**Hand-over note: 1 ton air chain hoist**

I visited a foundry that hangs hoists over its moulding and fettling benches. Dust, damp and non-stop use kill their electric ones, and they have good shop air. Other foundries asked for the same thing. We should plan on 1,500 a year. It is a middle-priced product: buyers compare prices, but a hoist that drops a load is finished in this trade.

What they need:

- Rated load 907 kg (8.9 kN). Everything that carries it must take 1.5 times that without permanent set.
- At least 8 m/min up with the full load, on filtered, oiled air at 6.2 bar.
- Hook travel of at least 0.8 m; other lengths to order.
- No more than 550 mm from the seat of the top hook to the seat of the load hook, fully raised. Their beams are low.
- No more than 50 kg with chain, as two fitters hang it.
- Their hose ends in a male 3/4 in NPT thread (ASME B1.20.1).
- Their stores keep one load chain: 5/16 in, wire 7.94 mm, pitch 21.79 mm, 26 mm wide. It must run on that.
- Both hooks must accept a 25 mm bar. The load must turn freely; the hoist may line itself up but must not wind up its hose.
- Worked from the floor, with gloves, at no more than 70 N. Let go, and it stops.
- It holds 1.25 times the rated load when released or when the air fails.
- It lifts 1.1 times the rated load, but never more than 1.8 times. Running into either end of the travel must break nothing.
- The exhaust must be quietened.

Our shop turns, mills, grinds, cuts gears, welds, presses sheet and paints. Regular suppliers cover iron, steel and light-alloy castings, forgings, heat treatment, plating, laser cutting, mouldings, springs, rubber and die-cut parts, and the usual bearing and fastener catalogues.

The designer's answer:

**What the load asks of the drive**

The chain is given, so the wheel follows from it. Six pockets take twelve links a turn, 12 × 21.79 = 261 mm, an effective radius of 41.6 mm. The load puts 8.9 kN × 41.6 mm = 370 N m on the wheel. In one fall the chain wire carries 8,900 / (2 × 49.5 mm²) = 90 N/mm². Two falls would halve that and the wheel torque, but the chain would have to run at 16 m/min for the same lift, and the lower block would need a sheave and bearings. The chain doesn't need the relief, so I use one fall.

The fall must hang straight under the top hook. With the wheel centred there instead, the load would pull 42 mm to one side and tip the body about 12°, since the wheel lies 195 mm below the hook's seat. So the wheel's axis moves 42.3 mm sideways, and the oil stays level.

A vane motor is light, reverses by swapping ports and likes oiled air. Mine has a 67 mm bore, a 60 mm rotor 94 mm long and eight laminate vanes, with springs behind them for starting. One vane at its full 6.9 mm reach gives 0.62 × 94 × (36.9² − 30²) / 2 = 13.5 N m. I estimate 8 N m in the worst rotor position. At 81 : 1 the load asks 370 / 81 = 4.6 N m before losses, and 8 m/min needs 2,490 rpm.

Two stages of 9 : 1 would need a 126-tooth last gear, 252 mm across in module 2. Three stages (14 : 94, 23 : 65, 14 : 60) keep that gear to 123 mm. Its teeth see 370 / 0.06 = 6.2 kN over a 28 mm face, so the gears and pinion shafts are case-hardened 16MnCr5.

**Holding when the air is gone**

A spring brake released by air is the obvious choice. It is small on the motor shaft, but then the overload clutch sits between brake and load, and a slipping clutch drops the load. It has to go after the clutch, where the load's torque is 31 N m. Holding 1.25 times that on two faces of 35 mm mean radius, at a friction of 0.10, takes 5.5 kN of springs and a release piston about 106 mm across.

So I let the load make the clamping force. A cam keyed to the brake shaft faces a pressure plate. Three balls roll up ramps of 7.5 mm lead between them and squeeze two discs of friction lining against a ratchet held by a pawl. Each newton of clamp needs 7.5 / 2π = 1.2 N mm at the ramps, while each face holds 0.10 × 35 = 3.5 N mm. The brake's capacity is therefore 2 × 3.5 / (3.5 + 1.2) = 1.49 times whatever load hangs on it. Three small springs in the sliding flange keep discs and balls in touch at no load. The ratchet's 24 teeth let the hook fall back 0.9 mm at most. To lower, the motor eases the cam and the discs slip in oil.

The clamp force ends on the cam's snap ring. At a friction of 0.06 it reaches 9.3 kN under the rated load, and 14.3 kN at the 47 N m where the overload clutch slips; on the 42 mm² shoulder of the groove that is 340 N/mm², which the hardened shaft takes, as even its core yields only at about 590.

**Overload and the two ends of the lift**

The first gear drives its hub through a steel cone under a disc spring. I set it on the bench to slip at 47 N m, 1.5 times the rated load. The same clutch protects the ends: a steel ring above the lower block meets a shoe under the frame at the top, and a stop on the slack chain meets it at the bottom. A limit valve would shut the air off, but adds linkage and another valve in the dust.

The bottom end is the harsher one. With a full load hanging and the motor still driving down, the slack side sees 8.9 + 13.7 = 22.6 kN. The shoe's inner 12 mm pin then carries about 36 kN, or 161 N/mm² in double shear, which is why both ends of each pin sit in frame bosses. The stop sits on link 9: eight links, 174 mm, hang between it and the anchor where the straight line is about 126 mm, so the anchor screw stays unloaded.

**Control and air**

A pendant needs pilot hoses that foundry sparks will find. I use a rocker lever with an eye at each end for a pull cord, pushing one of two spools. Air pressure (95 N on a 14 mm spool) and a spring shut each spool again. The main exhaust passes two felt pads in the motor cover, which two sponge seals close.

**Hooks and block**

The hooks are forged 42CrMo4. Their M20 shanks carry 8,900 / 259 = 34 N/mm² at the thread root. The bowl is the weak place: bending of 8.9 kN × 36 mm gives roughly 240 N/mm² at the inner edge, 360 at 1.5 times the load. The 10 mm chain pin bends across a 9 mm gap: 8,900 × 9 / 4 over 97 mm³ is 207 N/mm². The lower hook turns on a needle thrust bearing. The upper one turns 318° and then meets a pin, which saves the hose.

**Making it, 1,500 a year**

The frame is A356, cast because the chain room needs a sand core, which rules out pressure die-casting. Walls are 7 mm with 1° of draft. The sprocket and its shaft are one piece, 88 mm across, so the front bearing is a 6011: its 90 mm seat lets the wheel pass, and the frame needs no split. The cylinder and end plates are iron, dowelled to fix the eccentricity. The chain guide and block body are investment castings; the retainer plate and ratchet are laser-cut; pads, gaskets and bumpers are die-cut. Bearings, shaft seals, keys, snap rings, dowels, chain and the clutch's spring and nut are bought.

Assembly starts with the frame's needle bearings and oil seal. The guide goes in from below, the sprocket from the gear side, then the shoe and the pins. The top hook, motor, retainer plate, sprocket gear and supply head follow, and the chain is reeved. Clutch and brake are built on their shaft on the bench and enter as a unit. The covers, lower block and oil finish it.

**Check against the brief**

- Strength at 1.5 times load: met by hand sums for the hooks (360 N/mm²) and chain pin (310) if their 42CrMo4 is quenched and tempered to yield at 650 or more, which the drawings must still call for. The chain sees 135; its certificate must show a proof load above the 22.6 kN of the bottom end stop. The rest, with the frame, is to be proof-loaded.
- 8 m/min: to be tested. The gearing gives 9.1 m/min at 2,830 rpm. Near 4 bar, starting a full load is marginal.
- Travel: met, 0.97 m; other lengths need only a longer chain.
- Headroom: met, 473 mm as the ring's bumper touches (197 above the body's axis, 276 below).
- Mass: met, 41 kg.
- Hose thread: met; the 3/4 NPSC inlet takes the male NPT.
- Chain: met, with 1.2 mm or more between links and guide.
- 25 mm bar: met, 28.7 mm past the open latch.
- Swivel: met at both hooks.
- Pull, and stopping when let go: estimated at 58 N, and air and spring shut the valve; both to be tested. The cords are not part of the hoist; they are tied on where it hangs. Work from the floor with gloves therefore stays open: cords and handles to suit must be added, or the buyer asked to provide them.
- Holding 1.25 times: to be tested. At a friction of 0.10 the sum gives 1.49. Below about 0.06, with glazed discs, the brake's margin over its load falls under 1.25, though it still holds down to about 0.04.
- Overload between 1.1 and 1.8: to be tested. Counting the cone alone, 47 N m from 4 kN needs a friction of 0.14; at 0.10 it would slip at 1.07. In that case the nut must be tightened until the clutch slips at 47 N m. That takes 4 × 0.14 / 0.10 = 5.6 kN and moves the tab washer about 0.6 mm. The hub's slot leaves it 2.2 mm; one 2 mm shorter would leave only 0.2 mm.
- End stops: to be tested. If the cord is held on, the clutch turns up to 2 kW into heat; how long it stands that must be worked out before release. Bare steel would meet steel, so the ring and the chain stop each have a rubber bumper glued into a rebate. It stands 2 mm proud on the ring and 1 mm on the stop, and steel takes the force once it is squeezed. It only softens the touch: a full load lowered at 12 m/min brings 907 × 0.2² / 2 = 18 J, for which 1 mm of rubber would need 18 kN. The test must show that the steel stands the rest.
- Exhaust noise: to be tested.
- Dust, damp and non-stop use: not shown. Lip seals guard the gearcase and the wheel's rear bearing is sealed, but the chain room is open below and the wheel in it is bare steel. An endurance run in foundry dust must show how long they last; non-stop lowering is missed, as told below.
- Price: not costed.

Two more things I accept. The rotor runs in three bearings, so 0.08 mm of misalignment bends its 17 mm shaft with about 0.36 kN. The hollow end cover is 123 mm long and covers only screw heads and bearing bosses; a flat lid would be shorter.

One I don't, and it leaves non-stop lowering under full load missed: fast lowering at 12 m/min puts 8.9 kN × 0.2 m/s × 1.49 = 2.65 kW into the discs, the load's power and the motor's, and heat can glaze them. Before release a longer valve cap must stop the lowering spool sooner, so that it throttles the motor while the full air pressure still shuts it; lowering gets slower. Each full lowering still leaves 8.9 kN × 0.97 m × 1.49 = 12.9 kJ in the discs, so a non-stop test under full load must set both the spool's opening and the lowerings allowed in an hour, with the friction kept above 0.06. The supply opens only in the last 3.4 mm of the spool's 9 mm travel, so the cap's length waits for that test, and the model still has the short cap.

design.py (build123d, millimetres) builds the pieces and their assembly, and ends with product, the parts list, where each made piece names the folder of its shop programs. Its other words: bodies: what moves as one, the first standing still; joins: how the copies of a body hold; joints: a tree, each at 0 in the pose drawn; stops: copies that meet at the end of a range; couples: gears, screws, belts and cables; followers: pushed along until they touch; springs: their two ends; order: each copy with the way it comes from, and how far; show: about six seconds of the product at work; stands: false if it is held, hung or bolted down; mounted: what a wall, door or bench holds; bends: pressed aside as the other moves; in_place: wound, tied or threaded where it sits; carries: the load of its use; yearly: how many are made in a year; spec: the ratings, loads, sizes and flows of such a product; tolerances: datums, sizes and fits that matter, by piece. Part 1 of 3:

FILE: design.py
"""Pneumatic chain hoist, 1 ton: vane motor, three gear stages with overload clutch and load brake, one fall of link chain."""

from functools import cache
from math import acos, asin, atan2, cos, degrees, dist, hypot, pi, radians, sin, sqrt, tan

from build123d import *


def polar(r, angle, centre=(0, 0)):
    return centre[0] + r * cos(radians(angle)), centre[1] + r * sin(radians(angle))


def heading(a, b):
    return degrees(atan2(b[1] - a[1], b[0] - a[0]))


def steps(start, *rounds, chamfer=0.5):
    """The (r, z) outline of a run of (diameter, end) from start, with every edge of a shaft broken; a negative chamfer breaks those of a bore."""
    points, way, c = [], 1 if chamfer > 0 else -1, abs(chamfer)
    for k, (d, end) in enumerate(rounds):
        low, high = (not 0 <= j < len(rounds) or way * (d - rounds[j][0]) > 2 * c for j in (k - 1, k + 1))
        points += [(d / 2 - chamfer, start), (d / 2, start + c)] if low else [(d / 2, start)]
        points += [(d / 2, end - c), (d / 2 - chamfer, end)] if high else [(d / 2, end)]
        start = end
    return points


# The body's pieces are drawn end-on: X across the hoist, Y up, Z along it from the plane of the chain.
# Load chain, 5/16 in
WIRE, PITCH, LINK_WIDTH, LINKS = 7.94, 21.79, 26, 70
TAIL_DROP, RING_LINK = 320, LINKS - 1
STOP_LINK = 9
POCKETS = 6
WHEEL_R = hypot(PITCH / sin(pi / 2 / POCKETS), WIRE / cos(pi / 2 / POCKETS)) / 2
POCKET_FLOOR = sqrt(WHEEL_R**2 - (PITCH + WIRE) ** 2 / 4) - WIRE / 2 - 0.05
POCKET_SIZE, POCKET_FLARE = (34.8, 23.2), 30

MOTOR_PINION, CLUTCH_GEAR = (1, 14, 0.3), (1, 94, -0.3)
BRAKE_PINION, MIDDLE_GEAR = (1.5, 23, 0), (1.5, 65, 0)
MIDDLE_PINION, SPROCKET_GEAR = (2, 14, 0.3), (2, 60, -0.3)
BACKLASH = 0.1
STAGES = [(MOTOR_PINION, CLUTCH_GEAR), (BRAKE_PINION, MIDDLE_GEAR), (MIDDLE_PINION, SPROCKET_GEAR)]
CENTRES = [pinion[0] * (pinion[1] + gear[1]) / 2 for pinion, gear in STAGES]
RATIOS = [gear[1] / pinion[1] for pinion, gear in STAGES]

# Shaft centres
SPROCKET, MOTOR = (-WHEEL_R, 2), (28, 23)
BRAKE = polar(CENTRES[0], -31, MOTOR)
SPAN = dist(SPROCKET, BRAKE)
MIDDLE = polar(CENTRES[2], heading(SPROCKET, BRAKE) - degrees(acos((CENTRES[2] ** 2 + SPAN**2 - CENTRES[1] ** 2) / (2 * CENTRES[2] * SPAN))), SPROCKET)

# The oval of the body: side, corner and crown arcs, which meet at two angles
SIDE_R, CORNER_R, CROWN_R, SIDE_ANGLE, CROWN_ANGLE = 130, 75, 300, 20, 75
CORNER = ((CROWN_R - CORNER_R) * cos(radians(CROWN_ANGLE)), (SIDE_R - CORNER_R) * sin(radians(SIDE_ANGLE)))
DRAFT = 1
SLOPE = tan(radians(DRAFT))


def rim(angle, inset=0):
    """The point of the oval that faces toward angle, so far inside it."""
    a = degrees(acos(abs(cos(radians(angle)))))
    turn, radius = (SIDE_ANGLE, SIDE_R) if a < SIDE_ANGLE else (CROWN_ANGLE, CROWN_R) if a > CROWN_ANGLE else (0, CORNER_R)
    x, y = polar(radius - inset, a, polar(CORNER_R - radius, turn, CORNER))
    return x if cos(radians(angle)) >= 0 else -x, y if sin(radians(angle)) >= 0 else -y


# Stations along the body
FLANGE, REAR, ROOM, FLOOR, BOSS, JOINT, GASKET = -42, -28, 21, 30, 46, 110, 1
COVER_BOSS, COVER_WEB, COVER_PARTING, COVER_SEAT, COVER_END, NOSE = 147, 150, 153, 155, 172, 295
WALL, COVER_WALL, END_WALL, NOSE_R = 7, 5, 6, 16

# Frame
FLANGE_D, SPIGOT_D = 184, 56
PAD, PAD_TOP, PAD_EDGE = (-44, 56, 26), 109, -24.5
WINDOW, WINDOW_SIZE, NOTCH = (-106, 0), (28, 32), -38
ANCHOR_Y, ANCHOR_FACE, ANCHOR_SEAT = -8, -136.5, 32
FILLER, LEVEL_PLUG, DRAIN = (135, 84), (197, 89), (270, 124)
SCREW_ANGLES, DOWEL_ANGLES, RIM_INSET = (16, 77, 103, 164, 210, 257, 283, 330), (120, 305), 12
END_ANGLES, END_INSET = (42, 138, 270), 20
COVER_SCREWS, COVER_DOWELS = ([rim(a, RIM_INSET) for a in angles] for angles in (SCREW_ANGLES, DOWEL_ANGLES))
END_SCREWS = [rim(a, END_INSET) for a in END_ANGLES]
END_SEAT = NOSE - 5
RETAINER_SCREWS = [polar(54, a, SPROCKET) for a in (-8, 82, 172, 262)]
MOTOR_SCREWS = [polar(66, a) for a in (45, 135, 240, 300)]
FLANGE_SCREWS = [(MOTOR[0] + x, MOTOR[1] + y) for x, y in MOTOR_SCREWS]
GUIDE_PINS = [(-66, -20), (66, -20)]  # from the sprocket
SHOE_PINS = [(0, -79), (69, -81)]  # from the sprocket
GUIDE_PIN, SHOE_PIN, PIN_PLAY, PRESS = (8, 60, REAR), (12, 80, FLANGE), 0.5, 0.03  # diameter, length and outer end
CHAIN_PINS = [((SPROCKET[0] + x, SPROCKET[1] + y), *pin) for places, pin in ((GUIDE_PINS, GUIDE_PIN), (SHOE_PINS, SHOE_PIN)) for x, y in places]
PIPE_1_8, PIPE_1_4 = (9.73, 0.907), (13.16, 1.337)  # G1/8 and G1/4 as diameter and pitch
PIPE_3_4 = (26.3, 1.814)  # 3/4 NPSC of ASME B1.20.1, pitch diameter 25.12: a male 3/4 NPT comes hand tight in it at 8.6 deep

# Shafts and wheels as (r, z) outlines at their stations
WASHER, END_PLAY = 1, 0.2
SHAFT_START, SHAFT_END = BOSS + WASHER + END_PLAY, COVER_BOSS - WASHER - END_PLAY
LAST_STAGE, MIDDLE_STAGE, FIRST_STAGE, SPROCKET_HUB, MIDDLE_HUB = (54, 82), (125, 143), (63.5, 77.5), 86, 120
STACK, DISC, RATCHET, BRAKE_D, DISC_BORE, RATCHET_BORE = 94, 3, 7.8, 86, 54, 34
RATCHET_Z, BRAKE_FLANGE_Z, BRAKE_PINION_Z = STACK + DISC, STACK + 2 * DISC + RATCHET, 123.5
MIDDLE_PINION_Z, MOTOR_PINION_Z = (52, 84), (61, 80)
REAR_BEARING, FRONT_BEARING, WHEEL_HALF, WHEEL_D, GROOVE = -39, BOSS - 18, 18, 88, (55, 10)
SEAL_LAND, SEAL_WIDTH, ROTOR_SEAL, LEAD_IN = 70, 7, BOSS - 19.5, (0.5, 0.87)
BOSSES = [(SPROCKET, 62), (MOTOR, 29), (MIDDLE, 22), (BRAKE, 22)]
NEEDLE_SEAT, ROTOR_HOLE, REAR_HOLE, SEAL_BACK, K5 = (26 - PRESS, 17), 25, 42, REAR + 0.2, 0.01
# Seats as (centre, diameter, floor, mouth); seals pass the first three
SEATS = [(SPROCKET, 89.98, ROOM - 1, BOSS), (MOTOR, 40, ROTOR_SEAL + SEAL_WIDTH, BOSS), (MOTOR, 35, ROTOR_SEAL, ROTOR_SEAL + SEAL_WIDTH), (SPROCKET, 61.98, REAR_BEARING - 0.2, -ROOM),
         *((at, NEEDLE_SEAT[0], BOSS - NEEDLE_SEAT[1], BOSS) for at in (MIDDLE, BRAKE))]


def tip_d(gear):
    return gear[0] * (gear[1] + 2 + 2 * gear[2])


SPROCKET_SHAFT = steps(REAR_BEARING, (25 + K5, REAR_BEARING + 17), (33, -WHEEL_HALF), (WHEEL_D, WHEEL_HALF), (SEAL_LAND, FRONT_BEARING - 0.8), (62, FRONT_BEARING), (55 + K5, BOSS - 0.5), (45, SPROCKET_HUB + 6))
MIDDLE_SHAFT = steps(FLOOR + 1, (20, SHAFT_START), (24, MIDDLE_PINION_Z[0]), (tip_d(MIDDLE_PINION), MIDDLE_PINION_Z[1]), (30, MIDDLE_HUB), (25, SHAFT_END), (20, COVER_BOSS + 15))
# Load brake: the load turns the cam on the shaft against the pressure plate, and three balls roll up the ramps of both and clamp the discs.
# New discs leave 1 mm of the ramps' rise for release and tolerance. In lowering, the ramps' deep ends drive the shaft.
CAM, CAM_D, BALL, RAMP_R, RAMP_WIDTH, RAMP_DEPTH, RAMP_LEAD, RAMP_START, BALL_ANGLE = (70.7, 82), 62, 11.5, 23, 12, 4.5, 7.5, 30, 24
BALL_Z = CAM[1] - RAMP_DEPTH + RAMP_LEAD * BALL_ANGLE / 360 + BALL / 2
PRESSURE_BACK, PRESSURE_START, DISC_SPIGOT, OIL_GROOVE = 2 * BALL_Z - CAM[1], RAMP_START + 2 * BALL_ANGLE, (DISC_BORE - 0.4, 1.5), (3, 0.75)
BRAKE_SHAFT = steps(FLOOR + 1, (20, SHAFT_START), (25, PRESSURE_BACK - 0.5), (28, BRAKE_PINION_Z), (tip_d(BRAKE_PINION), SHAFT_END), (20, COVER_BOSS + 15))
BRAKE_CAM = steps(CAM[0], (CAM_D - 0.06, CAM[1]))
PRESSURE_PLATE, KEY_RELIEF = steps(PRESSURE_BACK, (BRAKE_D, STACK), (DISC_SPIGOT[0], STACK + DISC_SPIGOT[1])), (32, PRESSURE_BACK + 1)
PRESSURE_BORE = [*[(KEY_RELIEF[0] / 2, z) for z in (PRESSURE_BACK, KEY_RELIEF[1])], *steps(KEY_RELIEF[1], (28.2, STACK + DISC_SPIGOT[1]), chamfer=-0.5)]
# The flange slides on its key. Three springs in it keep the discs shut and the balls pressed, so that these roll in step; under load it seats on the spring retainer.
SPRING_RETAINER, FLANGE_SLIDE = (52, 28.5, 1.5), 0.05
FLANGE_END = BRAKE_PINION_Z - SPRING_RETAINER[2]
BRAKE_SPRINGS, SPRING_POCKET = [polar(20, 120 * k + 60) for k in range(3)], (7.5, FLANGE_END - 12)
# The clutch hub runs on the shaft and the cam's rim. Three pins turn the plate with it, and leave it room to follow the balls back.
HUB_START, HUB_FLOOR, HUB_END, HUB_THREAD, CONE, TAB_WAY = 50, CAM[0] - 2.5, PRESSURE_BACK - 2, (40, 1.5), (66, 80), (7, 17.2, 62)
BRAKE_PINS, BRAKE_PIN, PIN_SOCKET = [polar(36, 120 * k) for k in range(3)], (6, HUB_END - 5.5), (6.3, STACK - 1.5)
# The clutch nut is set on the bench until the cone slips at 47 N m, 1.5 times the rated load, and is locked there
CLUTCH_SPRING, TAB_WASHER = 4.4, 1.25
NUT_FACE = FIRST_STAGE[0] - CLUTCH_SPRING - WASHER - TAB_WASHER
CONE_SLOPE = (CONE[1] - CONE[0]) / 2 / (FIRST_STAGE[1] - FIRST_STAGE[0])
CLUTCH_HUB = [(19, HUB_START), (20, HUB_START + 1), (20, FIRST_STAGE[0] + 1), (CONE[0] / 2 + CONE_SLOPE, FIRST_STAGE[0] + 1), (CONE[1] / 2 + CONE_SLOPE, FIRST_STAGE[1] + 1), *steps(FIRST_STAGE[1] + 1, (BRAKE_D, HUB_END))]
HUB_BORE = steps(HUB_START, (25.06, HUB_FLOOR), (CAM_D, HUB_END), chamfer=-0.5)
CLUTCH_BORE = [(CONE[0] / 2, FIRST_STAGE[0]), (CONE[1] / 2, FIRST_STAGE[1])]
# Keys to DIN 6885 as (shaft, width, height, depth in the shaft, length, middle); grooves for DIN 471 rings as (diameter, start, width)
SPROCKET_KEY, MIDDLE_KEY, BRAKE_KEY, CAM_KEY = (45, 14, 9, 5.5, 36, 65.5), (25, 8, 7, 4, 20, 131.5), (28, 8, 7, 4, 14, 114.5), (25, 8, 7, 4, 14, 77.8)
SPROCKET_CLIP, MIDDLE_CLIP, HUB_CLIP, CAM_CLIP = (42.5, SPROCKET_HUB, 1.85), (23.9, MIDDLE_STAGE[1], 1.3), (23.9, HUB_START - 1.3, 1.3), (23.9, CAM[0] - 2.15, 2.15)
MIDDLE_NECK = (23.5, MIDDLE_PINION_Z[1], 20)

# Ratchet and pawl, from the brake shaft
RATCHET_TEETH, RATCHET_ROOT, RATCHET_TIP, TOOTH_FACE = 24, 43.5, 47.5, 106
PAWL_PIVOT, PAWL_SEAT, PAWL_SPRING, PIVOT_BORE = polar(62, 70), (-3, 58), 18, 10.03
PAWL_Z, PAWL_FACE, SPRING_NEST = RATCHET_Z - 0.2, 25, (26, 18, 12)
PAWL_AT = (BRAKE[0] + PAWL_PIVOT[0], BRAKE[1] + PAWL_PIVOT[1])
SPRING_SEAT = (BRAKE[0] + PAWL_SEAT[0], BRAKE[1] + PAWL_SEAT[1] + PAWL_SPRING)

# Chain guide and stop shoe, from the sprocket
GUIDE_HALF, GUIDE_R, GUIDE_BORE, GUIDE_GROOVE, GUIDE_FOOT = 20.2, 62, 47.5, (56.5, 11), -30
SHOE = [(-62, -64), (-62, -94), (-14, -94), (0, -106), (82, -106), (82, -64)]
CROSS = (LINK_WIDTH + 3, WIRE + 3)

# Air motor, from its axis
PLATE_FACE, MOTOR_LENGTH, ROTOR_D, BORE_D, OFF_CENTRE, SIDE_GAP = FLANGE - 14, 94, 60, 67, 3.4, 0.1
MOTOR_REAR = PLATE_FACE - MOTOR_LENGTH
MOTOR_MIDDLE, REAR_FACE, PLATE_WEB = PLATE_FACE - MOTOR_LENGTH / 2, MOTOR_REAR - 24, 6
CAP_END, DRUM_MOUTH, DRUM_END, DRUM_D, DRUM_WALL, FELT = REAR_FACE - 16, PLATE_FACE, -218, 164, 5, 10
# Two sponge seals, squeezed by a quarter or more, shut the motor cover: all exhaust passes the felt and the plenum behind it
MOUTH_SEAL, PAD_SEAL, PAD_GAP, PAD_SQUEEZE, PLENUM = (149, 4), (70, 10), 4.5, 2, 4
VANES, VANE, VANE_HEIGHT, VANE_NOTCH, SLOT, SLOT_FLOOR, PIN_BORE = 8, 4, 16, (58.4, 2.5), 4.15, 12, 3.2
LEAF, LEAF_WIDTH, LEAF_RISE, LEAF_FLAT, LEAF_REACH, LEAF_R, PUSH_PIN = 0.3, 3.5, 4, 18, 29, 3, 32
PUSH_PINS = [MOTOR_MIDDLE + 4 * k - 6 for k in range(VANES // 2)]
TIE_BOLTS = [polar(48, a) for a in (55, 125, 235, 305)]
MOTOR_DOWELS = [polar(44, a) for a in (0, 180)]
CAP_SCREWS = [polar(27, a) for a in (30, 150, 270)]
DRUM_SCREWS = [polar(48, a) for a in (90, 210, 330)]
OUTLETS = [polar(r, 60 * k + a) for r, a in ((30, 30), (50, 0)) for k in range(6)]
PORT_FACE, PORT_PAD, PORT_D, PORT_OFFSET, EXHAUSTS = 82, 56, 12, 17, (-25, 0, 25)
CRESCENT_D, CRESCENT_OFFSET, CRESCENT_ANGLE = 45, 17, 68
# A shim is picked to centre the rotor between the plates; the cap clamps the bearing, and its flange stands clear
SHIM, CAP_FACE, CAP_FLANGE = 0.3, REAR_FACE - 0.2, REAR_FACE - 5
ROTOR = steps(REAR_FACE + 1, (17 + K5, MOTOR_REAR - PLATE_WEB + SHIM), (20, MOTOR_REAR + SIDE_GAP), (ROTOR_D, PLATE_FACE - SIDE_GAP), (20 + K5, REAR + 2), (17 + K5, MOTOR_PINION_Z[0]), (tip_d(MOTOR_PINION), MOTOR_PINION_Z[1]), chamfer=0.3)
ROTOR_CLIP, ROTOR_NECK = (16.2, MOTOR_REAR - PLATE_WEB - 13.1, 1.1), (12, BOSS + 4, MOTOR_PINION_Z[0] - BOSS - 4)
ROTOR_TAPER = [((17 + K5) / 2, BOSS + 0.5), (7.2, ROTOR_NECK[1])]  # leads the oil seal's lip onto the shaft
DRIVE_PLATE = steps(PLATE_FACE, (MOUTH_SEAL[0], PLATE_FACE + 3), (FLANGE_D, FLANGE), (SPIGOT_D - 0.04, REAR))
DRIVE_BORE = steps(PLATE_FACE, (20.5, PLATE_FACE + PLATE_WEB - 1), (32, PLATE_FACE + PLATE_WEB), (47, REAR), chamfer=-0.4)
REAR_PLATE = steps(REAR_FACE, (116, MOTOR_REAR))
REAR_BORE = steps(REAR_FACE, (40, MOTOR_REAR - PLATE_WEB), (28, MOTOR_REAR - PLATE_WEB + 1), (20.5, MOTOR_REAR), chamfer=-0.4)
BEARING_CAP = steps(CAP_END, (42, CAP_FLANGE), (68, CAP_FACE), (39.9, MOTOR_REAR - PLATE_WEB - 12))
CAP_RECESS = (32, REAR_FACE - 4)

HEAD, HEAD_FOOT, HEAD_TOP, INLET, PASSAGE = (46, 82), -38, 60, (24, 19), 11.8
SPOOL_X, SPOOL_Z, SPOOL_D, SPOOL_TRAVEL, GALLERY, VENT, HEAD_SCREW = 19, 20, 14, 9, 19, -15, 34.5
SPOOL_SEAT, SPOOL_FOOT, SPOOL_POCKET, CAP_FOOT = 12, -50, (8.5, 25), 50
SPOOL = steps(SPOOL_FOOT, (SPOOL_D - 0.05, SPOOL_SEAT), (17, SPOOL_SEAT + 3), (12, CAP_FOOT - SPOOL_TRAVEL), chamfer=0.4)
# The supply stands above the spool and helps its spring to shut it; the O-ring seals it off. The vent shuts 1.7 mm before the supply opens.
SPOOL_WAIST, SPOOL_GROOVE = (7, -13, 18.5), (10.5, 7, 2.7)
CAP_THREAD, CAP_FLATS, CAP_POCKET, CAP_SEAT = (20, 1.5), (22, 6), 4, HEAD_TOP + 1.5
VALVE_CAP, VALVE_CAP_RELIEF = steps(CAP_FOOT, (CAP_THREAD[0], CAP_SEAT), (26, CAP_SEAT + 8), chamfer=1), (17.7, CAP_SEAT - 2.5, 2.5)
LEVER, LEVER_PIVOT, LEVER_KNEE, LEVER_EYE = 8, -56, 42, (60, -16)
LUG = (SPOOL_X - LEVER / 2 - 0.2, 20, LEVER_PIVOT - 10)
LEVER_SWING = degrees(pi / 2 - acos(SPOOL_TRAVEL / SPOOL_Z))

# Hook: its sections as (inner edge, outer edge, thickness) from neck to tip, above the collar's face
HOOK = [((-10, 2), (10, 2), 19), ((-8, 15), (15, 10), 19), ((3, 28), (29, 20), 21), ((16, 43), (45, 37), 23), ((22, 59), (52, 62), 25), ((15.5, 74.5), (40, 96), 26),
        ((0, 81), (3, 112), 25), ((-15.5, 74.5), (-29, 96), 21), ((-22, 60), (-39, 69), 17), ((-27, 50), (-42, 54), 13), ((-35, 44), (-44.5, 48), 10), ((-42, 40), (-46.5, 43), 5)]
HOOK_TURN, COLLAR, SWIVEL, NUT, NUT_PIN = 43, (28, 3), 27, 18, 4
HOOK_THREAD, BUSHING_THREAD = (20, 1.5), (36, 2)
SHANK = [*steps(-SWIVEL - NUT - 1, (HOOK_THREAD[0], 0), (COLLAR[0], COLLAR[1]), chamfer=1)[:3], (COLLAR[0] / 2, 0), (COLLAR[0] / 2, COLLAR[1] - 1), (8, COLLAR[1] + 2)]
NUT_Z = -SWIVEL - 0.3 - NUT
CASTLE, CASTLE_PIN = (5, 5.5), 3  # three slots across the nut take the shank's pin at every sixth of a turn
# A lug on the collar meets a pin, so that the hoist cannot wind up its hose
STOP_LUG, STOP_LUG_WIDTH, SWIVEL_PIN, SWIVEL_PIN_R, SWIVEL_PIN_ANGLE = [(8, 0.7), (22, 0.7), (22, 4.5), (8, 8)], 8, (5, 10, 6), 18, 120
SWIVEL_PIN_AT, SWIVEL_DEAD = polar(SWIVEL_PIN_R, SWIVEL_PIN_ANGLE), degrees(asin((STOP_LUG_WIDTH + SWIVEL_PIN[0]) / 2 / SWIVEL_PIN_R))
SWIVEL_RANGE = [HOOK_TURN - SWIVEL_PIN_ANGLE + turn for turn in (SWIVEL_DEAD, 360 - SWIVEL_DEAD)]
LATCH_PIVOT, LUG_R, LUG_WIDTH, LUG_SLOT, SLOT_FACE, RIVET_HOLE = (-17.5, 11), 6, 14.4, 8.5, -12.5, 4.1
LATCH, LATCH_WIDTH, LATCH_BACK, LATCH_SEAT, LATCH_SWING = 1.5, 18, 8.5, HOOK[9][0], 59.5
LATCH_CHEEK = [(2, -6), (5, -3), (5, 3), (-2, 28)]
LATCH_LENGTH = sqrt(dist(LATCH_PIVOT, LATCH_SEAT) ** 2 - LATCH_BACK**2)
LATCH_LEAN = degrees(atan2(LATCH_BACK, LATCH_LENGTH)) + 90 - heading(LATCH_PIVOT, LATCH_SEAT)
COIL_WIRE, COIL_R, COIL_PITCH, COIL_LEGS, COIL_ANGLES = 1.2, 3.9, 1.25, (7, 20), (4.2, -8.7)

COIL_TURN = 5.5 * 360 + COIL_ANGLES[1] - COIL_ANGLES[0]
# The bushing is screwed tight; the keeper takes a flat or a corner of its hexagon, and its slot the angle between them
BUSHING_FLATS, BUSHING_HEAD, KEEPER, KEEPER_SCREW, KEEPER_SWING = 41, 7, 4, 33, 15
BUSHING, BUSHING_BORE = steps(-SWIVEL, (BUSHING_THREAD[0], -BUSHING_HEAD), (46, 0), chamfer=1), steps(-SWIVEL, (20.2, 0), chamfer=-0.6)
BUSHING_RELIEF, BUSHING_BOSS = (33, -BUSHING_HEAD - 3, 3), 25
HOOK_NUT = steps(0, (32, NUT), chamfer=1)

# Lower block, ring and tail stop; at either end of the lift one of them meets the shoe, and the clutch slips
BLOCK, BLOCK_FLOOR, BLOCK_WINDOW, BLOCK_GAP, BLOCK_PIN, EAR_R = (70, 44), 14, (44, 47), 9, 60, 16

THRUST_SEAT, SHANK_HOLE, PIN_HOLE, LOCK_PIN = SWIVEL + 0.3 - 7.5, 20.5, 10.1, (24, BLOCK_PIN - 5.1)
CONNECTING_PIN, PIN_GROOVE = steps(-BLOCK[0] / 2 + 3, (PIN_HOLE - 0.15, BLOCK[0] / 2 - 3)), (7, LOCK_PIN[0] - 1.6, 3.2)
BLOCK_TOP = BLOCK_PIN + EAR_R + 1
RING_D, RING_R, RING_BORE, RING_HEIGHT, STOP_D = 56, 5, 27, 12, 48
# Rubber bumpers as (inner diameter of the rebate, its depth, height of the rubber); squeezed flush, they leave the force to the steel
RING_BUMPER, STOP_BUMPER, BUMPER_GAP = (44, 6, 8), (39, 3, 4), 24
STOP = steps(-RING_HEIGHT / 2, (STOP_D, RING_HEIGHT / 2))
STOP_SLOT, STOP_RELIEF, STOP_PIN = (8.6, (WIRE - LINK_WIDTH) / 2), (18, 2.6), LINK_WIDTH / 2 + 2.5


def track(s, drop):
    """The point s along the chain: down the tail, round the loop, up and over the sprocket, down the fall."""
    x, top = ANCHOR_FACE - WIRE / 2, ANCHOR_Y + 4 + WIRE / 2
    r = (-2 * WHEEL_R - x) / 2
    over = s - 2 * drop - pi * r + top - SPROCKET[1]
    if s < drop:
        return x, top - s
    if s < drop + pi * r:
        return polar(r, 180 + degrees((s - drop) / r), (x + r, top - drop))
    if over < 0:
        return -2 * WHEEL_R, SPROCKET[1] + over
    if over < pi * WHEEL_R:
        return polar(WHEEL_R, 180 - degrees(over / WHEEL_R), SPROCKET)
    return 0, SPROCKET[1] - over + pi * WHEEL_R


def lay_chain(drop):
    """The pivots and headings of the links, and the sprocket's angle. Links pivot on the end wires of the flat ones."""
    s, pivots = 0, [track(0, drop)]
    for k in range(LINKS):
        for _ in range(12):
            s += PITCH + WIRE * (-1) ** k - dist(track(s, drop), pivots[-1])
        pivots.append(track(s, drop))
    headings = [(heading(a, b) + 135) % 360 - 135 for a, b in zip(pivots, pivots[1:])]
    top = max(range(0, LINKS, 2), key=lambda k: pivots[k][1] + pivots[k + 1][1])
    return pivots, headings, headings[top] + 90 + top * 180 / POCKETS


def meshed(angle, driver, driver_at, gear, gear_at):
    """The angle of a gear in mesh with one that stands at angle; both have a tooth on their X axis."""
    line = heading(driver_at, gear_at)
    return line + 180 + 180 / gear[1] + (line - angle) * driver[1] / gear[1]


def vane_reach(angle):
    """From the rotor's axis to the centre of a vane's round tip."""
    x, y = polar(OFF_CENTRE, angle)
    return sqrt((BORE_D / 2 - VANE / 2 - 0.01) ** 2 - y**2) - x


PIVOTS, HEADINGS, SPROCKET_ANGLE = lay_chain(TAIL_DROP)
MIDDLE_ANGLE = meshed(SPROCKET_ANGLE, SPROCKET_GEAR, SPROCKET, MIDDLE_PINION, MIDDLE)
BRAKE_ANGLE = meshed(MIDDLE_ANGLE, MIDDLE_GEAR, MIDDLE, BRAKE_PINION, BRAKE)
CLUTCH_ANGLE = meshed(0, MOTOR_PINION, MOTOR, CLUTCH_GEAR, BRAKE)
BLOCK_Z = max(outer[1] for _, outer, _ in HOOK)
HEIGHT = BLOCK_Z + BLOCK_PIN - (PIVOTS[-1][1] - WIRE / 2 + 5)
UP, DOWN = (Align.CENTER, Align.CENTER, Align.MIN), (Align.CENTER, Align.CENTER, Align.MAX)


# Shapes that several pieces share
@cache
def oval(inset=0):
    turns = [a + half for half in (0, 180) for a in (-SIDE_ANGLE, SIDE_ANGLE, CROWN_ANGLE, 180 - CROWN_ANGLE)] + [360 - SIDE_ANGLE]
    with BuildSketch() as section:
        with BuildLine():
            for a, b in zip(turns, turns[1:]):
                ThreePointArc(rim(a, inset), rim((a + b) / 2, inset), rim(b, inset))
        make_face()
    return section.sketch


def lobed(inset, angles, depth, radius, lug=None):
    """The inside of an oval wall with bosses that stand depth inside the oval."""
    with BuildSketch() as section:
        add(oval(inset))
        for a in angles:
            with Locations(Location(rim(a, depth - 10), a)):
                SlotCenterToCenter(20, 2 * radius, mode=Mode.SUBTRACT)
        if lug:
            add(lug, mode=Mode.SUBTRACT)
    return blended(section.sketch, 4.5)


def blended(sketch, radius):
    """The sketch with its outer corners rounded, or its inner ones if the radius is negative."""
    with BuildSketch() as section:
        add(sketch)
        offset(amount=-radius)
        offset(amount=radius)
    return section.sketch


def drafted(sketch, start, end, taper=DRAFT, radius=0):
    """The sketch drawn from start to end along Z, narrowing on its way and rounded at its end."""
    with BuildPart() as body:
        for face in sketch.faces():
            extrude(Pos(0, 0, start) * (face if face.normal_at().Z * (end - start) > 0 else -face), amount=abs(end - start), taper=taper)
        if radius:
            fillet(body.edges().group_by(Axis.Z)[-(end > start)], radius)
    return body.part


def turned(outside, bore=(), grooves=()):
    """A turned blank from its outlines, with grooves as (diameter, start, width)."""
    with BuildPart() as blank:
        with BuildSketch(Plane.XZ):
            Polygon(*outside, *(bore[::-1] or [(0, outside[-1][1]), (0, outside[0][1])]), align=None)
            for d, start, width in grooves:
                with Locations((d / 2, start)):
                    Rectangle(d, width, align=Align.MIN, mode=Mode.SUBTRACT)
        revolve(axis=Axis.Z)
    return blank.part


def rod(d, start, end, at=(0, 0), bore=0):
    with BuildPart() as piece:
        with BuildSketch(Plane.XY.offset(start)), Locations(at):
            Circle(d / 2)
            if bore:
                Circle(bore / 2, mode=Mode.SUBTRACT)
        extrude(amount=end - start)
    return piece.part


def holes(d, start, end, *points, plane=Plane.XY):
    """Cuts holes from start to end along the plane's normal, in the part being built."""
    add([plane * rod(d, start, end, point) for point in points or [(0, 0)]], mode=Mode.SUBTRACT)


def tooth_gaps(gear, start, end):
    """The gaps between involute teeth of 20 degrees, with a tooth on the X axis."""
    module, teeth, shift = gear
    pitch_r, pressure = module * teeth / 2, radians(20)
    base, root, tip = pitch_r * cos(pressure), pitch_r + module * (shift - 1.25), tip_d(gear) / 2 + 0.1

    def side(r):
        roll = acos(min(base / r, 1))
        return degrees((module * (pi / 2 + 2 * shift * tan(pressure)) - BACKLASH / 2) / (2 * pitch_r) + tan(pressure) - pressure - tan(roll) + roll)

    radii = [max(base, root) + (tip - max(base, root)) * (k / 5) ** 1.5 for k in range(6)]
    with BuildPart() as gaps:
        with BuildSketch(Plane.XY.offset(start)):
            with BuildSketch(mode=Mode.PRIVATE) as gap:
                with BuildLine():
                    flanks = [Spline(*[polar(r, side(r)) for r in radii]), Spline(*[polar(r, 360 / teeth - side(r)) for r in radii])]
                    floor = [polar(root, side(root)), polar(root, 360 / teeth - side(root))] if root < base else []
                    Polyline(flanks[0] @ 0, *floor, flanks[1] @ 0)
                    Polyline(flanks[0] @ 1, polar(tip + module, 180 / teeth), flanks[1] @ 1)
                make_face()
            with PolarLocations(0, teeth):
                add(gap.sketch)
        extrude(amount=end - start)
    return gaps.part


def make_key(key):
    shaft, width, height, depth, length, middle = key
    with BuildPart() as piece:
        with BuildSketch(Plane.YZ.offset(shaft / 2 - depth)), Locations((0, middle)):
            SlotOverall(length, width, rotation=90)
        extrude(amount=height)
    return piece.part


def keyway_top(key):
    return key[0] / 2 - key[3] + key[2] + 0.3


def keyed_bore(outside, key, slide=0):
    return steps(outside[0][1], (key[0] + 0.02 + slide, outside[-1][1]), chamfer=-0.5)


def keyed(outside, key, gear=None, face=None, slide=0):
    """A turned wheel with a bore and a keyway, both wider if it slides, and teeth over its face if it is a gear."""
    start, end = outside[0][1], outside[-1][1]
    with BuildPart() as wheel:
        add(turned(outside, keyed_bore(outside, key, slide)))
        with Locations((0, 0, start)):
            Box(keyway_top(key), key[1] + slide, end - start, align=(Align.MIN, Align.CENTER, Align.MIN), mode=Mode.SUBTRACT)
        if gear:
            add(tooth_gaps(gear, *face), mode=Mode.SUBTRACT)
    return wheel.part


def radial(place, outward=0):
    """The plane that touches the body at (angle, station), with Z pointing out."""
    angle, z = place
    return Plane((*rim(angle, -abs(z - JOINT) * SLOPE - outward), z), z_dir=(*polar(1, angle), 0))


# Housing
def frame_casting(stock=0):
    """The frame before its chain room is cored; stock stands on the faces that are machined."""
    with BuildSketch() as pawl_lug:
        with Locations((SPRING_SEAT[0], SPRING_SEAT[1] + 10)):
            RectangleRounded(32, 30, 5)
    with BuildSketch() as recess:
        Circle(FLANGE_D / 2 - 16)
        Circle(SPIGOT_D / 2 + 6, mode=Mode.SUBTRACT)
        for x, y in MOTOR_SCREWS:
            with Locations(Location((x * 1.1, y * 1.1), heading((0, 0), (x, y)))):
                SlotCenterToCenter(13, 20, mode=Mode.SUBTRACT)
        with Locations((SPROCKET[0] - MOTOR[0], SPROCKET[1] - MOTOR[1])):
            Circle(48, mode=Mode.SUBTRACT)
    with BuildPart() as casting:
        add(drafted(oval((REAR - JOINT) * SLOPE), REAR, JOINT + stock))
        add(drafted(lobed(WALL, SCREW_ANGLES + DOWEL_ANGLES, RIM_INSET, 7.5, pawl_lug.sketch), JOINT + 3, FLOOR, radius=2.5), mode=Mode.SUBTRACT)
        # bosses for the bearings, the guide's pins and the pawl
        for at, radius, top in (*((*boss, BOSS + stock) for boss in BOSSES), *((at, 22, start + length + 6) for at, _, length, start in CHAIN_PINS)):
            with Locations((*at, FLOOR - 1)):
                Cone(radius, radius - (top - FLOOR + 1) / 15, top - FLOOR + 1, align=UP)
        with BuildSketch(Plane.XY.offset(FLOOR)), Locations(Location(polar(5, 43, PAWL_AT), 43)):
            SlotCenterToCenter(10, 24)
        extrude(amount=PAWL_Z + 2 - FLOOR, taper=DRAFT)
        # motor flange, and the bosses of the rear bearing and the shoe's pins
        for at, radius in ((MOTOR, FLANGE_D / 2 + 0.5), (SPROCKET, 41), *((at, 15) for at, *_ in CHAIN_PINS[2:])):
            with Locations((*at, REAR)):
                Cone(radius - (REAR - FLANGE + stock) / 30, radius, REAR - FLANGE + stock, align=DOWN)
        with Locations(MOTOR):
            add(drafted(blended(recess.sketch, 3), FLANGE - 3, REAR, 2), mode=Mode.SUBTRACT)
        # the hump behind the hook, and the hook's pad
        with Locations((*MOTOR, REAR)):
            Cone(FLANGE_D / 2 + 0.5, FLANGE_D / 2 - 14, 4, align=UP)
        with BuildPart():
            with BuildSketch(Plane.XZ.offset(-PAD_TOP - 3)) as pad:
                Polygon((PAD[0] - 2, REAR), (PAD[1] + 2, REAR), (PAD[1], PAD[2]), (PAD[0], PAD[2]), align=None)
                fillet(pad.vertices().group_by(Axis.Y)[-1], 20)
            extrude(amount=PAD_TOP + 3 - 90)
            split(bisect_by=Plane((0, PAD_TOP + 2.5, REAR), z_dir=(0, 1, SLOPE)), keep=Keep.BOTTOM)
    return casting.part


def chain_room(beyond=0):
    """The cored room of the sprocket: open below, with a window above and a slit for the tail's second link."""
    with BuildSketch() as section:
        add(oval(WALL))
        with Locations((0, PAD_TOP)):
            RectangleRounded(56, 2 * BUSHING_BOSS, 5, mode=Mode.SUBTRACT)
        with Locations((ANCHOR_FACE, ANCHOR_Y + 4)):
            RectangleRounded(36, 22, 5, mode=Mode.SUBTRACT)
        with Locations((ANCHOR_FACE - 8, NOTCH)):
            Rectangle(190, 74, align=(Align.MIN, Align.MAX))
    with BuildPart() as room:
        extrude(section.sketch, amount=ROOM, both=True)
        with BuildSketch(Plane.XZ.offset(-40)), Locations(WINDOW):
            RectangleRounded(*WINDOW_SIZE, 12)
        extrude(amount=-55)
        with Locations((ANCHOR_FACE - 8, ANCHOR_Y - 7, 0)):
            Box(28, ANCHOR_Y - NOTCH, CROSS[1], align=(Align.MIN, Align.MAX, Align.CENTER))
    return room.part


ABOVE, ASIDE = Plane((0, 0, 0), x_dir=(1, 0, 0), z_dir=(0, 1, 0)), Plane((0, 0, 0), x_dir=(0, 1, 0), z_dir=(1, 0, 0))


def lead_in(d, plane, *points):
    """Tapers the mouths of bores that a seal enters, in the part being built."""
    add([plane * Pos(point) * turned([(d / 2, -LEAD_IN[1]), (d / 2 + LEAD_IN[0], 0)]) for point in points], mode=Mode.SUBTRACT)


def make_frame():
    with BuildPart() as frame:
        add(frame_casting())
        add(chain_room(), mode=Mode.SUBTRACT)
        # seats: bearings 6011 and 6203 with their seals, bearing 6305, needle bearings HK2016, the motor's spigot
        for at, d, floor, _ in SEATS:
            holes(d, floor, BOSS, at)
        for at, d, _, mouth in SEATS[:3]:
            lead_in(d, Plane.XY.offset(mouth), at)
        holes(ROTOR_HOLE, 0, BOSS, MOTOR)
        holes(REAR_HOLE, FLANGE, 0, SPROCKET, MOTOR)
        holes(SPIGOT_D, FLANGE, SEAL_BACK, MOTOR)
        holes(6, JOINT - 20, JOINT, *COVER_SCREWS)
        holes(8, JOINT - 12, JOINT, *COVER_DOWELS)
        holes(6, BOSS - 15, BOSS, *RETAINER_SCREWS)
        holes(8, FLANGE, -ROOM, *FLANGE_SCREWS)
        for at, d, length, start in CHAIN_PINS:
            holes(d - PRESS, start - 1, start + length, at)
        # pawl's screw, and a nest that holds its spring on all sides
        holes(PAWL_FACE, PAWL_Z, JOINT, PAWL_AT)
        holes(10, PAWL_Z - 1.6, PAWL_Z, PAWL_AT)
        holes(8, PAWL_Z - 19, PAWL_Z, PAWL_AT)
        with BuildSketch(Plane.XY.offset(RATCHET_Z + RATCHET / 2)), Locations((SPRING_SEAT[0], SPRING_SEAT[1] - SPRING_NEST[1] / 2)):
            SlotOverall(*SPRING_NEST[:2])
        extrude(amount=SPRING_NEST[2] / 2, both=True, mode=Mode.SUBTRACT)
        # suspension bushing, keeper, tail anchor, oil filler and level plug
        with Locations((0, PAD_TOP, PAD_EDGE)):
            Box(3 * PAD[1], 5, JOINT, align=(Align.CENTER, Align.MIN, Align.MIN), mode=Mode.SUBTRACT)
        holes(BUSHING_THREAD[0], PAD_TOP - 30, PAD_TOP + 10, plane=ABOVE)
        holes(6, PAD_TOP - 20, PAD_TOP, (KEEPER_SCREW, 0), plane=ABOVE)
        holes(8, ANCHOR_FACE - 2, ANCHOR_FACE + 20, (ANCHOR_Y, 0), plane=ASIDE)
        holes(ANCHOR_SEAT, ANCHOR_FACE - 5, ANCHOR_FACE, (ANCHOR_Y - 4, 0), plane=ASIDE)
        holes(PIPE_1_8[0], -14, 2, plane=radial(FILLER))
        holes(PIPE_1_8[0], -14, 2, plane=radial(LEVEL_PLUG))
    return frame.part


def make_gasket():
    with BuildPart() as gasket:
        with BuildSketch():
            add(oval())
            add(lobed(WALL, SCREW_ANGLES + DOWEL_ANGLES, RIM_INSET, 7.5), mode=Mode.SUBTRACT)
        extrude(amount=GASKET)
        holes(7, 0, GASKET, *COVER_SCREWS)
        holes(8.5, 0, GASKET, *COVER_DOWELS)
    return gasket.part


def cover_casting(stock=0):
    with BuildPart() as casting:
        for end in (JOINT + GASKET - stock, COVER_END + stock):
            add(drafted(oval((JOINT - COVER_PARTING) * SLOPE), COVER_PARTING, end))
        add(drafted(lobed(WALL, SCREW_ANGLES + DOWEL_ANGLES, RIM_INSET, 7.5), JOINT - 3, COVER_WEB, radius=2.5), mode=Mode.SUBTRACT)
        add(drafted(lobed(COVER_WALL - 1.5, END_ANGLES, END_INSET, 8), COVER_END + 3, COVER_SEAT + 1.5, radius=2.5), mode=Mode.SUBTRACT)
        # bosses for the needle bearings
        with Locations(*[(*at, COVER_BOSS - stock) for at in (MIDDLE, BRAKE)]):
            Cone(20, 21, COVER_SEAT - COVER_BOSS + stock, align=UP)
        with Locations(*[(*at, COVER_SEAT) for at in (MIDDLE, BRAKE)]):
            Cone(21, 19.5, 15, align=UP)
    return casting.part


def make_gearcase_cover():
    with BuildPart() as cover:
        add(cover_casting())
        holes(NEEDLE_SEAT[0], COVER_BOSS, COVER_BOSS + NEEDLE_SEAT[1], MIDDLE, BRAKE)
        holes(6.6, JOINT, COVER_SEAT, *COVER_SCREWS)
        holes(12, COVER_SEAT, COVER_SEAT + 2, *COVER_SCREWS)
        holes(8.02, JOINT, JOINT + 14, *COVER_DOWELS)
        holes(6, COVER_END - 17, COVER_END, *END_SCREWS)
        holes(PIPE_1_8[0], -14, 2, plane=radial(DRAIN))
    return cover.part


def nose(inset, end, stock):
    return drafted(oval(inset - stock * SLOPE), COVER_END - stock, end, radius=NOSE_R - inset)


def end_casting(stock=0):
    """The hollow end cover, over the screws of the gearcase."""
    with BuildPart() as casting:
        add(nose(0, NOSE, stock))
        with BuildPart(mode=Mode.SUBTRACT):
            add(nose(COVER_WALL, NOSE - END_WALL, stock))
            # screw bosses
            with BuildSketch(Plane.XY.offset(END_SEAT - 6)), Locations(*[Location(rim(a, END_INSET - 10), a) for a in END_ANGLES]):
                SlotCenterToCenter(20, 18)
            extrude(amount=12, taper=-5, mode=Mode.SUBTRACT)
    return casting.part


def make_end_cover():
    with BuildPart() as cover:
        add(end_casting())
        holes(6.6, COVER_END, NOSE, *END_SCREWS)
        holes(13, END_SEAT, NOSE, *END_SCREWS)
    return cover.part


def drum(inset, stock):
    with BuildPart() as body:
        with BuildSketch(Plane.XY.offset(DRUM_MOUTH + stock)):
            Circle(DRUM_D / 2 - inset + stock * SLOPE)
        extrude(amount=DRUM_END + inset - DRUM_MOUTH - stock, taper=DRAFT)
        fillet(body.edges().sort_by(Axis.Z)[0], 10 - inset)
    return body.part


def drum_slot(mouth):
    """The way out for the cylinder's port pad."""
    with BuildPart() as slot:
        with BuildSketch(Plane.XY.offset(MOTOR_REAR - PAD_GAP)), Locations((DRUM_D / 2 - 10, 0)):
            Rectangle(36, PORT_PAD + 2 * PAD_GAP)
        extrude(amount=mouth - MOTOR_REAR + PAD_GAP, taper=-DRAFT)
    return slot.part


def drum_casting(stock=0):
    """The motor cover, which is also the muffler's shell."""
    with BuildPart() as casting:
        add(drum(0, stock))
        add(drum(DRUM_WALL, stock), mode=Mode.SUBTRACT)
        # screw bosses, and a rib that holds the felt off the outlets
        floor = DRUM_END + DRUM_WALL
        with Locations(*[(*at, floor) for at in DRUM_SCREWS]):
            Cone(8, 7, REAR_FACE + stock - floor, align=UP)
        add(turned([(43, floor), (42, floor + PLENUM)], [(37, floor), (38, floor + PLENUM)]))
        add(drum_slot(DRUM_MOUTH + stock), mode=Mode.SUBTRACT)
    return casting.part


def make_motor_cover():
    with BuildPart() as cover:
        add(drum_casting())
        holes(6.6, DRUM_END, REAR_FACE, *DRUM_SCREWS)
        holes(8, DRUM_END, REAR_FACE, *OUTLETS)  # exhaust
    return cover.part


def make_muffler_pad():
    with BuildPart() as pad:
        Cylinder(75, FELT, align=UP)
        holes(14, 0, FELT, *DRUM_SCREWS)
    return pad.part


def make_mouth_seal():
    return rod(DRUM_D, 0, MOUTH_SEAL[1], bore=MOUTH_SEAL[0])


def make_pad_seal():
    """A U round the cylinder's port pad, from the pad's rear end; its legs widen with the cover's slot."""
    half, back, end = PORT_PAD / 2 + PAD_GAP + PAD_SQUEEZE, -PAD_GAP - PAD_SQUEEZE, MOTOR_LENGTH - 1
    with BuildPart() as seal:
        with BuildSketch():
            Polygon((-half, back), (half, back), (half + end * SLOPE, end), (-half - end * SLOPE, end), align=None)
            Rectangle(PORT_PAD - 1, MOTOR_LENGTH, align=(Align.CENTER, Align.MIN), mode=Mode.SUBTRACT)
        extrude(amount=PAD_SEAL[1])
    return seal.part


# Air motor
def cylinder_casting(stock=0):
    with BuildSketch() as section:
        Circle(51)
        with Locations(*TIE_BOLTS):
            Circle(10)
        Rectangle(PORT_FACE + 3, PORT_PAD + 1, align=(Align.MIN, Align.CENTER))
    with BuildPart() as casting:
        for end in (MOTOR_REAR - stock, PLATE_FACE + stock):
            add(drafted(blended(blended(section.sketch, -4), 3), MOTOR_MIDDLE, end))
    return casting.part


PORTS = [(way * PORT_OFFSET, MOTOR_MIDDLE - way * SPOOL_Z) for way in (1, -1)]

CRESCENTS = [polar(CRESCENT_OFFSET, way * CRESCENT_ANGLE, (-OFF_CENTRE, 0)) for way in (1, -1)]
HEAD_SCREWS = [(0, way * HEAD_SCREW) for way in (1, -1)]

def make_cylinder():
    with BuildPart() as cylinder:
        add(cylinder_casting())
        split(bisect_by=Plane.YZ.offset(PORT_FACE), keep=Keep.BOTTOM)
        holes(BORE_D, MOTOR_REAR, PLATE_FACE, (-OFF_CENTRE, 0))
        holes(9, MOTOR_REAR, PLATE_FACE, *TIE_BOLTS)
        holes(6, MOTOR_REAR, MOTOR_REAR + 8, *MOTOR_DOWELS)
        holes(6, PLATE_FACE - 8, PLATE_FACE, *MOTOR_DOWELS)
        # two ports with their channels, and the main exhaust opposite
        holes(PORT_D, 10, PORT_FACE, *PORTS, plane=ASIDE)
        with BuildSketch(Plane.YZ.offset(PORT_FACE)), Locations(*[(y / 2, z) for y, z in PORTS]):
            SlotCenterToCenter(PORT_OFFSET, PORT_D)
        extrude(amount=-10, mode=Mode.SUBTRACT)
        # crescent grooves lead the air on to the vanes that stand out far enough to start a full load
        for at, (_, z) in zip(CRESCENTS, PORTS):
            holes(CRESCENT_D, z - PORT_D / 2, z + PORT_D / 2, at)
        holes(PORT_D, -55, -25, *[(0, MOTOR_MIDDLE + z) for z in EXHAUSTS], plane=ASIDE)
        holes(6, PORT_FACE - 16, PORT_FACE, *[(y, MOTOR_MIDDLE + z) for y, z in HEAD_SCREWS], plane=ASIDE)
    return cylinder.part


def make_drive_plate():
    with BuildPart() as plate:
        add(turned(DRIVE_PLATE, DRIVE_BORE))
        holes(9, PLATE_FACE, FLANGE, *MOTOR_SCREWS)
        holes(8, PLATE_FACE, FLANGE, *TIE_BOLTS)
        holes(6.02, PLATE_FACE, PLATE_FACE + 9, *MOTOR_DOWELS)
    return plate.part


def make_rear_plate():
    with BuildPart() as plate:
        add(turned(REAR_PLATE, REAR_BORE))
        holes(9, REAR_FACE, MOTOR_REAR, *TIE_BOLTS)
        holes(6.02, MOTOR_REAR - 9, MOTOR_REAR, *MOTOR_DOWELS)
        holes(5, REAR_FACE, REAR_FACE + 10, *CAP_SCREWS)
        holes(6, REAR_FACE, REAR_FACE + 15, *DRUM_SCREWS)
    return plate.part


def make_bearing_cap():
    with BuildPart() as cap:
        add(turned(BEARING_CAP))
        holes(*CAP_RECESS, MOTOR_REAR)
        holes(5.5, CAP_FLANGE, CAP_FACE, *CAP_SCREWS)
    return cap.part


def make_rotor():
    with BuildPart() as rotor:
        add(turned(ROTOR, grooves=[ROTOR_CLIP, ROTOR_NECK]))
        add(turned([(10, z) for _, z in ROTOR_TAPER], ROTOR_TAPER), mode=Mode.SUBTRACT)
        add(tooth_gaps(MOTOR_PINION, *MOTOR_PINION_Z), mode=Mode.SUBTRACT)
        with Locations((0, 0, MOTOR_MIDDLE)), PolarLocations(SLOT_FLOOR, VANES):
            Box(ROTOR_D / 2, SLOT, MOTOR_LENGTH, align=(Align.MIN, Align.CENTER, Align.CENTER), mode=Mode.SUBTRACT)
        for k, z in enumerate(PUSH_PINS):
            holes(PIN_BORE, -ROTOR_D / 4, ROTOR_D / 4, (0, z), plane=ASIDE.rotated((0, 0, 360 / VANES * k)))
    return rotor.part


def make_vane():
    """About the centre of its round tip, which points along X."""
    with BuildPart() as vane:
        with BuildSketch():
            Circle(VANE / 2)
            Rectangle(VANE_HEIGHT - VANE / 2, VANE, align=(Align.MAX, Align.CENTER))
        extrude(amount=MOTOR_LENGTH / 2 - SIDE_GAP, both=True)
        with Locations((VANE / 2 - VANE_HEIGHT, 0)):
            Box(2 * VANE_NOTCH[1], VANE, VANE_NOTCH[0], mode=Mode.SUBTRACT)
    return vane.part


def make_vane_spring():
    """A bowed leaf: its middle lies on the push pin, its tips in the vane's notch."""
    with BuildPart() as leaf:
        with BuildSketch(Plane.XZ):
            with BuildLine():
                FilletPolyline((-LEAF_REACH, LEAF_RISE - LEAF / 2), (-LEAF_FLAT / 2, LEAF / 2), (LEAF_FLAT / 2, LEAF / 2), (LEAF_REACH, LEAF_RISE - LEAF / 2), radius=LEAF_R + LEAF / 2)
            trace(line_width=LEAF)
        extrude(amount=LEAF_WIDTH / 2, both=True)
    return leaf.part


# Supply head
def make_supply_head():
    spools = [(SPOOL_X, way * SPOOL_Z) for way in (1, -1)]
    with BuildPart() as head:
        with Locations((0, HEAD_FOOT)):
            Box(HEAD[0], HEAD_TOP - HEAD_FOOT, HEAD[1], align=(Align.MIN, Align.MIN, Align.CENTER))
            Box(LUG[0], HEAD_FOOT - LUG[2], LUG[1], align=(Align.MIN, Align.MAX, Align.CENTER))
        holes(SPOOL_D, HEAD_FOOT, HEAD_TOP, *spools, plane=ABOVE)
        holes(18.5, SPOOL_SEAT, HEAD_TOP, *spools, plane=ABOVE)
        holes(CAP_THREAD[0], CAP_FOOT - 3, HEAD_TOP, *spools, plane=ABOVE)
        lead_in(SPOOL_D, ABOVE.offset(SPOOL_SEAT), *spools)
        # inlet, the gallery to both valves, motor ports and vents
        holes(PIPE_3_4[0], HEAD[0] - 15, HEAD[0], (GALLERY, 0), plane=ASIDE)
        holes(INLET[0], HEAD[0] - INLET[1], HEAD[0], (GALLERY, 0), plane=ASIDE)
        holes(14, SPOOL_X - 5, HEAD[0], (GALLERY, 0), plane=ASIDE)
        holes(PASSAGE, -SPOOL_Z, HEAD[1] / 2, (SPOOL_X, GALLERY))
        holes(PIPE_1_4[0], HEAD[1] / 2 - 10, HEAD[1] / 2, (SPOOL_X, GALLERY))
        for _, z in spools:
            holes(PORT_D, 0, SPOOL_X, (0, z), plane=ASIDE)
            holes(PASSAGE, SPOOL_X, HEAD[0], (VENT, z), plane=ASIDE)
            holes(PIPE_1_4[0], HEAD[0] - 11, HEAD[0], (VENT, z), plane=ASIDE)
        holes(6.6, 0, HEAD[0], *HEAD_SCREWS, plane=ASIDE)
        holes(8, 0, LUG[0], (LEVER_PIVOT, 0), plane=ASIDE)
        holes(10, LUG[0] - 1.6, LUG[0], (LEVER_PIVOT, 0), plane=ASIDE)
    return head.part


def make_head_gasket():
    with BuildPart() as gasket:
        Box(PORT_PAD - 2, HEAD[1], GASKET, align=UP)
        holes(PORT_D, 0, GASKET, (0, SPOOL_Z), (0, -SPOOL_Z))
        holes(6.6, 0, GASKET, *HEAD_SCREWS)
    return gasket.part


def make_spool():
    with BuildPart() as spool:
        add(turned(SPOOL, grooves=[SPOOL_WAIST, SPOOL_GROOVE]))
        holes(*SPOOL_POCKET, CAP_FOOT)
    return spool.part


def make_valve_spring():
    return rod(8, 0, CAP_FOOT + CAP_POCKET - SPOOL_POCKET[1], bore=6.2)


def make_valve_cap():
    with BuildPart() as cap:
        add(turned(VALVE_CAP, grooves=[VALVE_CAP_RELIEF]))
        holes(SPOOL_POCKET[0], CAP_FOOT, CAP_FOOT + CAP_POCKET)
        with Locations((0, 0, VALVE_CAP[-1][1])), PolarLocations(CAP_FLATS[0] / 2, 2):
            Box(5, 26, CAP_FLATS[1], align=(Align.MIN, Align.CENTER, Align.MAX), mode=Mode.SUBTRACT)
    return cap.part


def make_lever():
    with BuildPart() as lever:
        with BuildSketch():
            SlotCenterToCenter(2 * SPOOL_Z, 12)
            Circle(10)
            for way in (1, -1):
                toe, knee, eye = (Vector(way * x, y) for x, y in ((SPOOL_Z, 0), (LEVER_KNEE, LEVER_EYE[1]), LEVER_EYE))
                for a, b in ((toe, knee), (knee, eye)):
                    SlotCenterPoint((a + b) / 2, b, 12)
                with Locations(eye):
                    Circle(10)
                    Circle(4, mode=Mode.SUBTRACT)
        extrude(amount=LEVER)
        holes(PIVOT_BORE, 0, LEVER)
    return lever.part


# Gearing and load brake
def make_sprocket():
    with BuildPart() as sprocket:
        add(turned(SPROCKET_SHAFT, grooves=[(GROOVE[0], -GROOVE[1] / 2, GROOVE[1]), SPROCKET_CLIP]))
        with BuildPart(mode=Mode.PRIVATE) as pocket:
            with BuildSketch(Plane.YZ.offset(POCKET_FLOOR)):
                SlotOverall(*POCKET_SIZE)
            extrude(amount=WHEEL_D / 2 + 1 - POCKET_FLOOR, taper=-POCKET_FLARE)
        with PolarLocations(0, POCKETS):
            add(pocket.part, mode=Mode.SUBTRACT)
        add(make_key(SPROCKET_KEY), mode=Mode.SUBTRACT)
    return sprocket.part


SPROCKET_BLANK = steps(BOSS, (60, LAST_STAGE[0]), (tip_d(SPROCKET_GEAR), LAST_STAGE[1]), (60, SPROCKET_HUB))
MIDDLE_BLANK = steps(MIDDLE_HUB, (40, MIDDLE_STAGE[0]), (tip_d(MIDDLE_GEAR), MIDDLE_STAGE[1]))
CLUTCH_BLANK = steps(FIRST_STAGE[0], (tip_d(CLUTCH_GEAR), FIRST_STAGE[1]))
BRAKE_FLANGE = steps(BRAKE_FLANGE_Z - DISC_SPIGOT[1], (DISC_SPIGOT[0], BRAKE_FLANGE_Z), (BRAKE_D, BRAKE_FLANGE_Z + 8), (SPRING_RETAINER[0], FLANGE_END))


def make_sprocket_gear():
    return keyed(SPROCKET_BLANK, SPROCKET_KEY, SPROCKET_GEAR, LAST_STAGE)


def make_intermediate_gear():
    return keyed(MIDDLE_BLANK, MIDDLE_KEY, MIDDLE_GEAR, MIDDLE_STAGE)


def make_brake_flange():
    with BuildPart() as flange:
        add(keyed(BRAKE_FLANGE, BRAKE_KEY, slide=FLANGE_SLIDE))
        holes(*SPRING_POCKET, FLANGE_END, *BRAKE_SPRINGS)
    return flange.part


def make_spring_retainer():
    outside, bore, thickness = SPRING_RETAINER
    return rod(outside, 0, thickness, bore=bore)
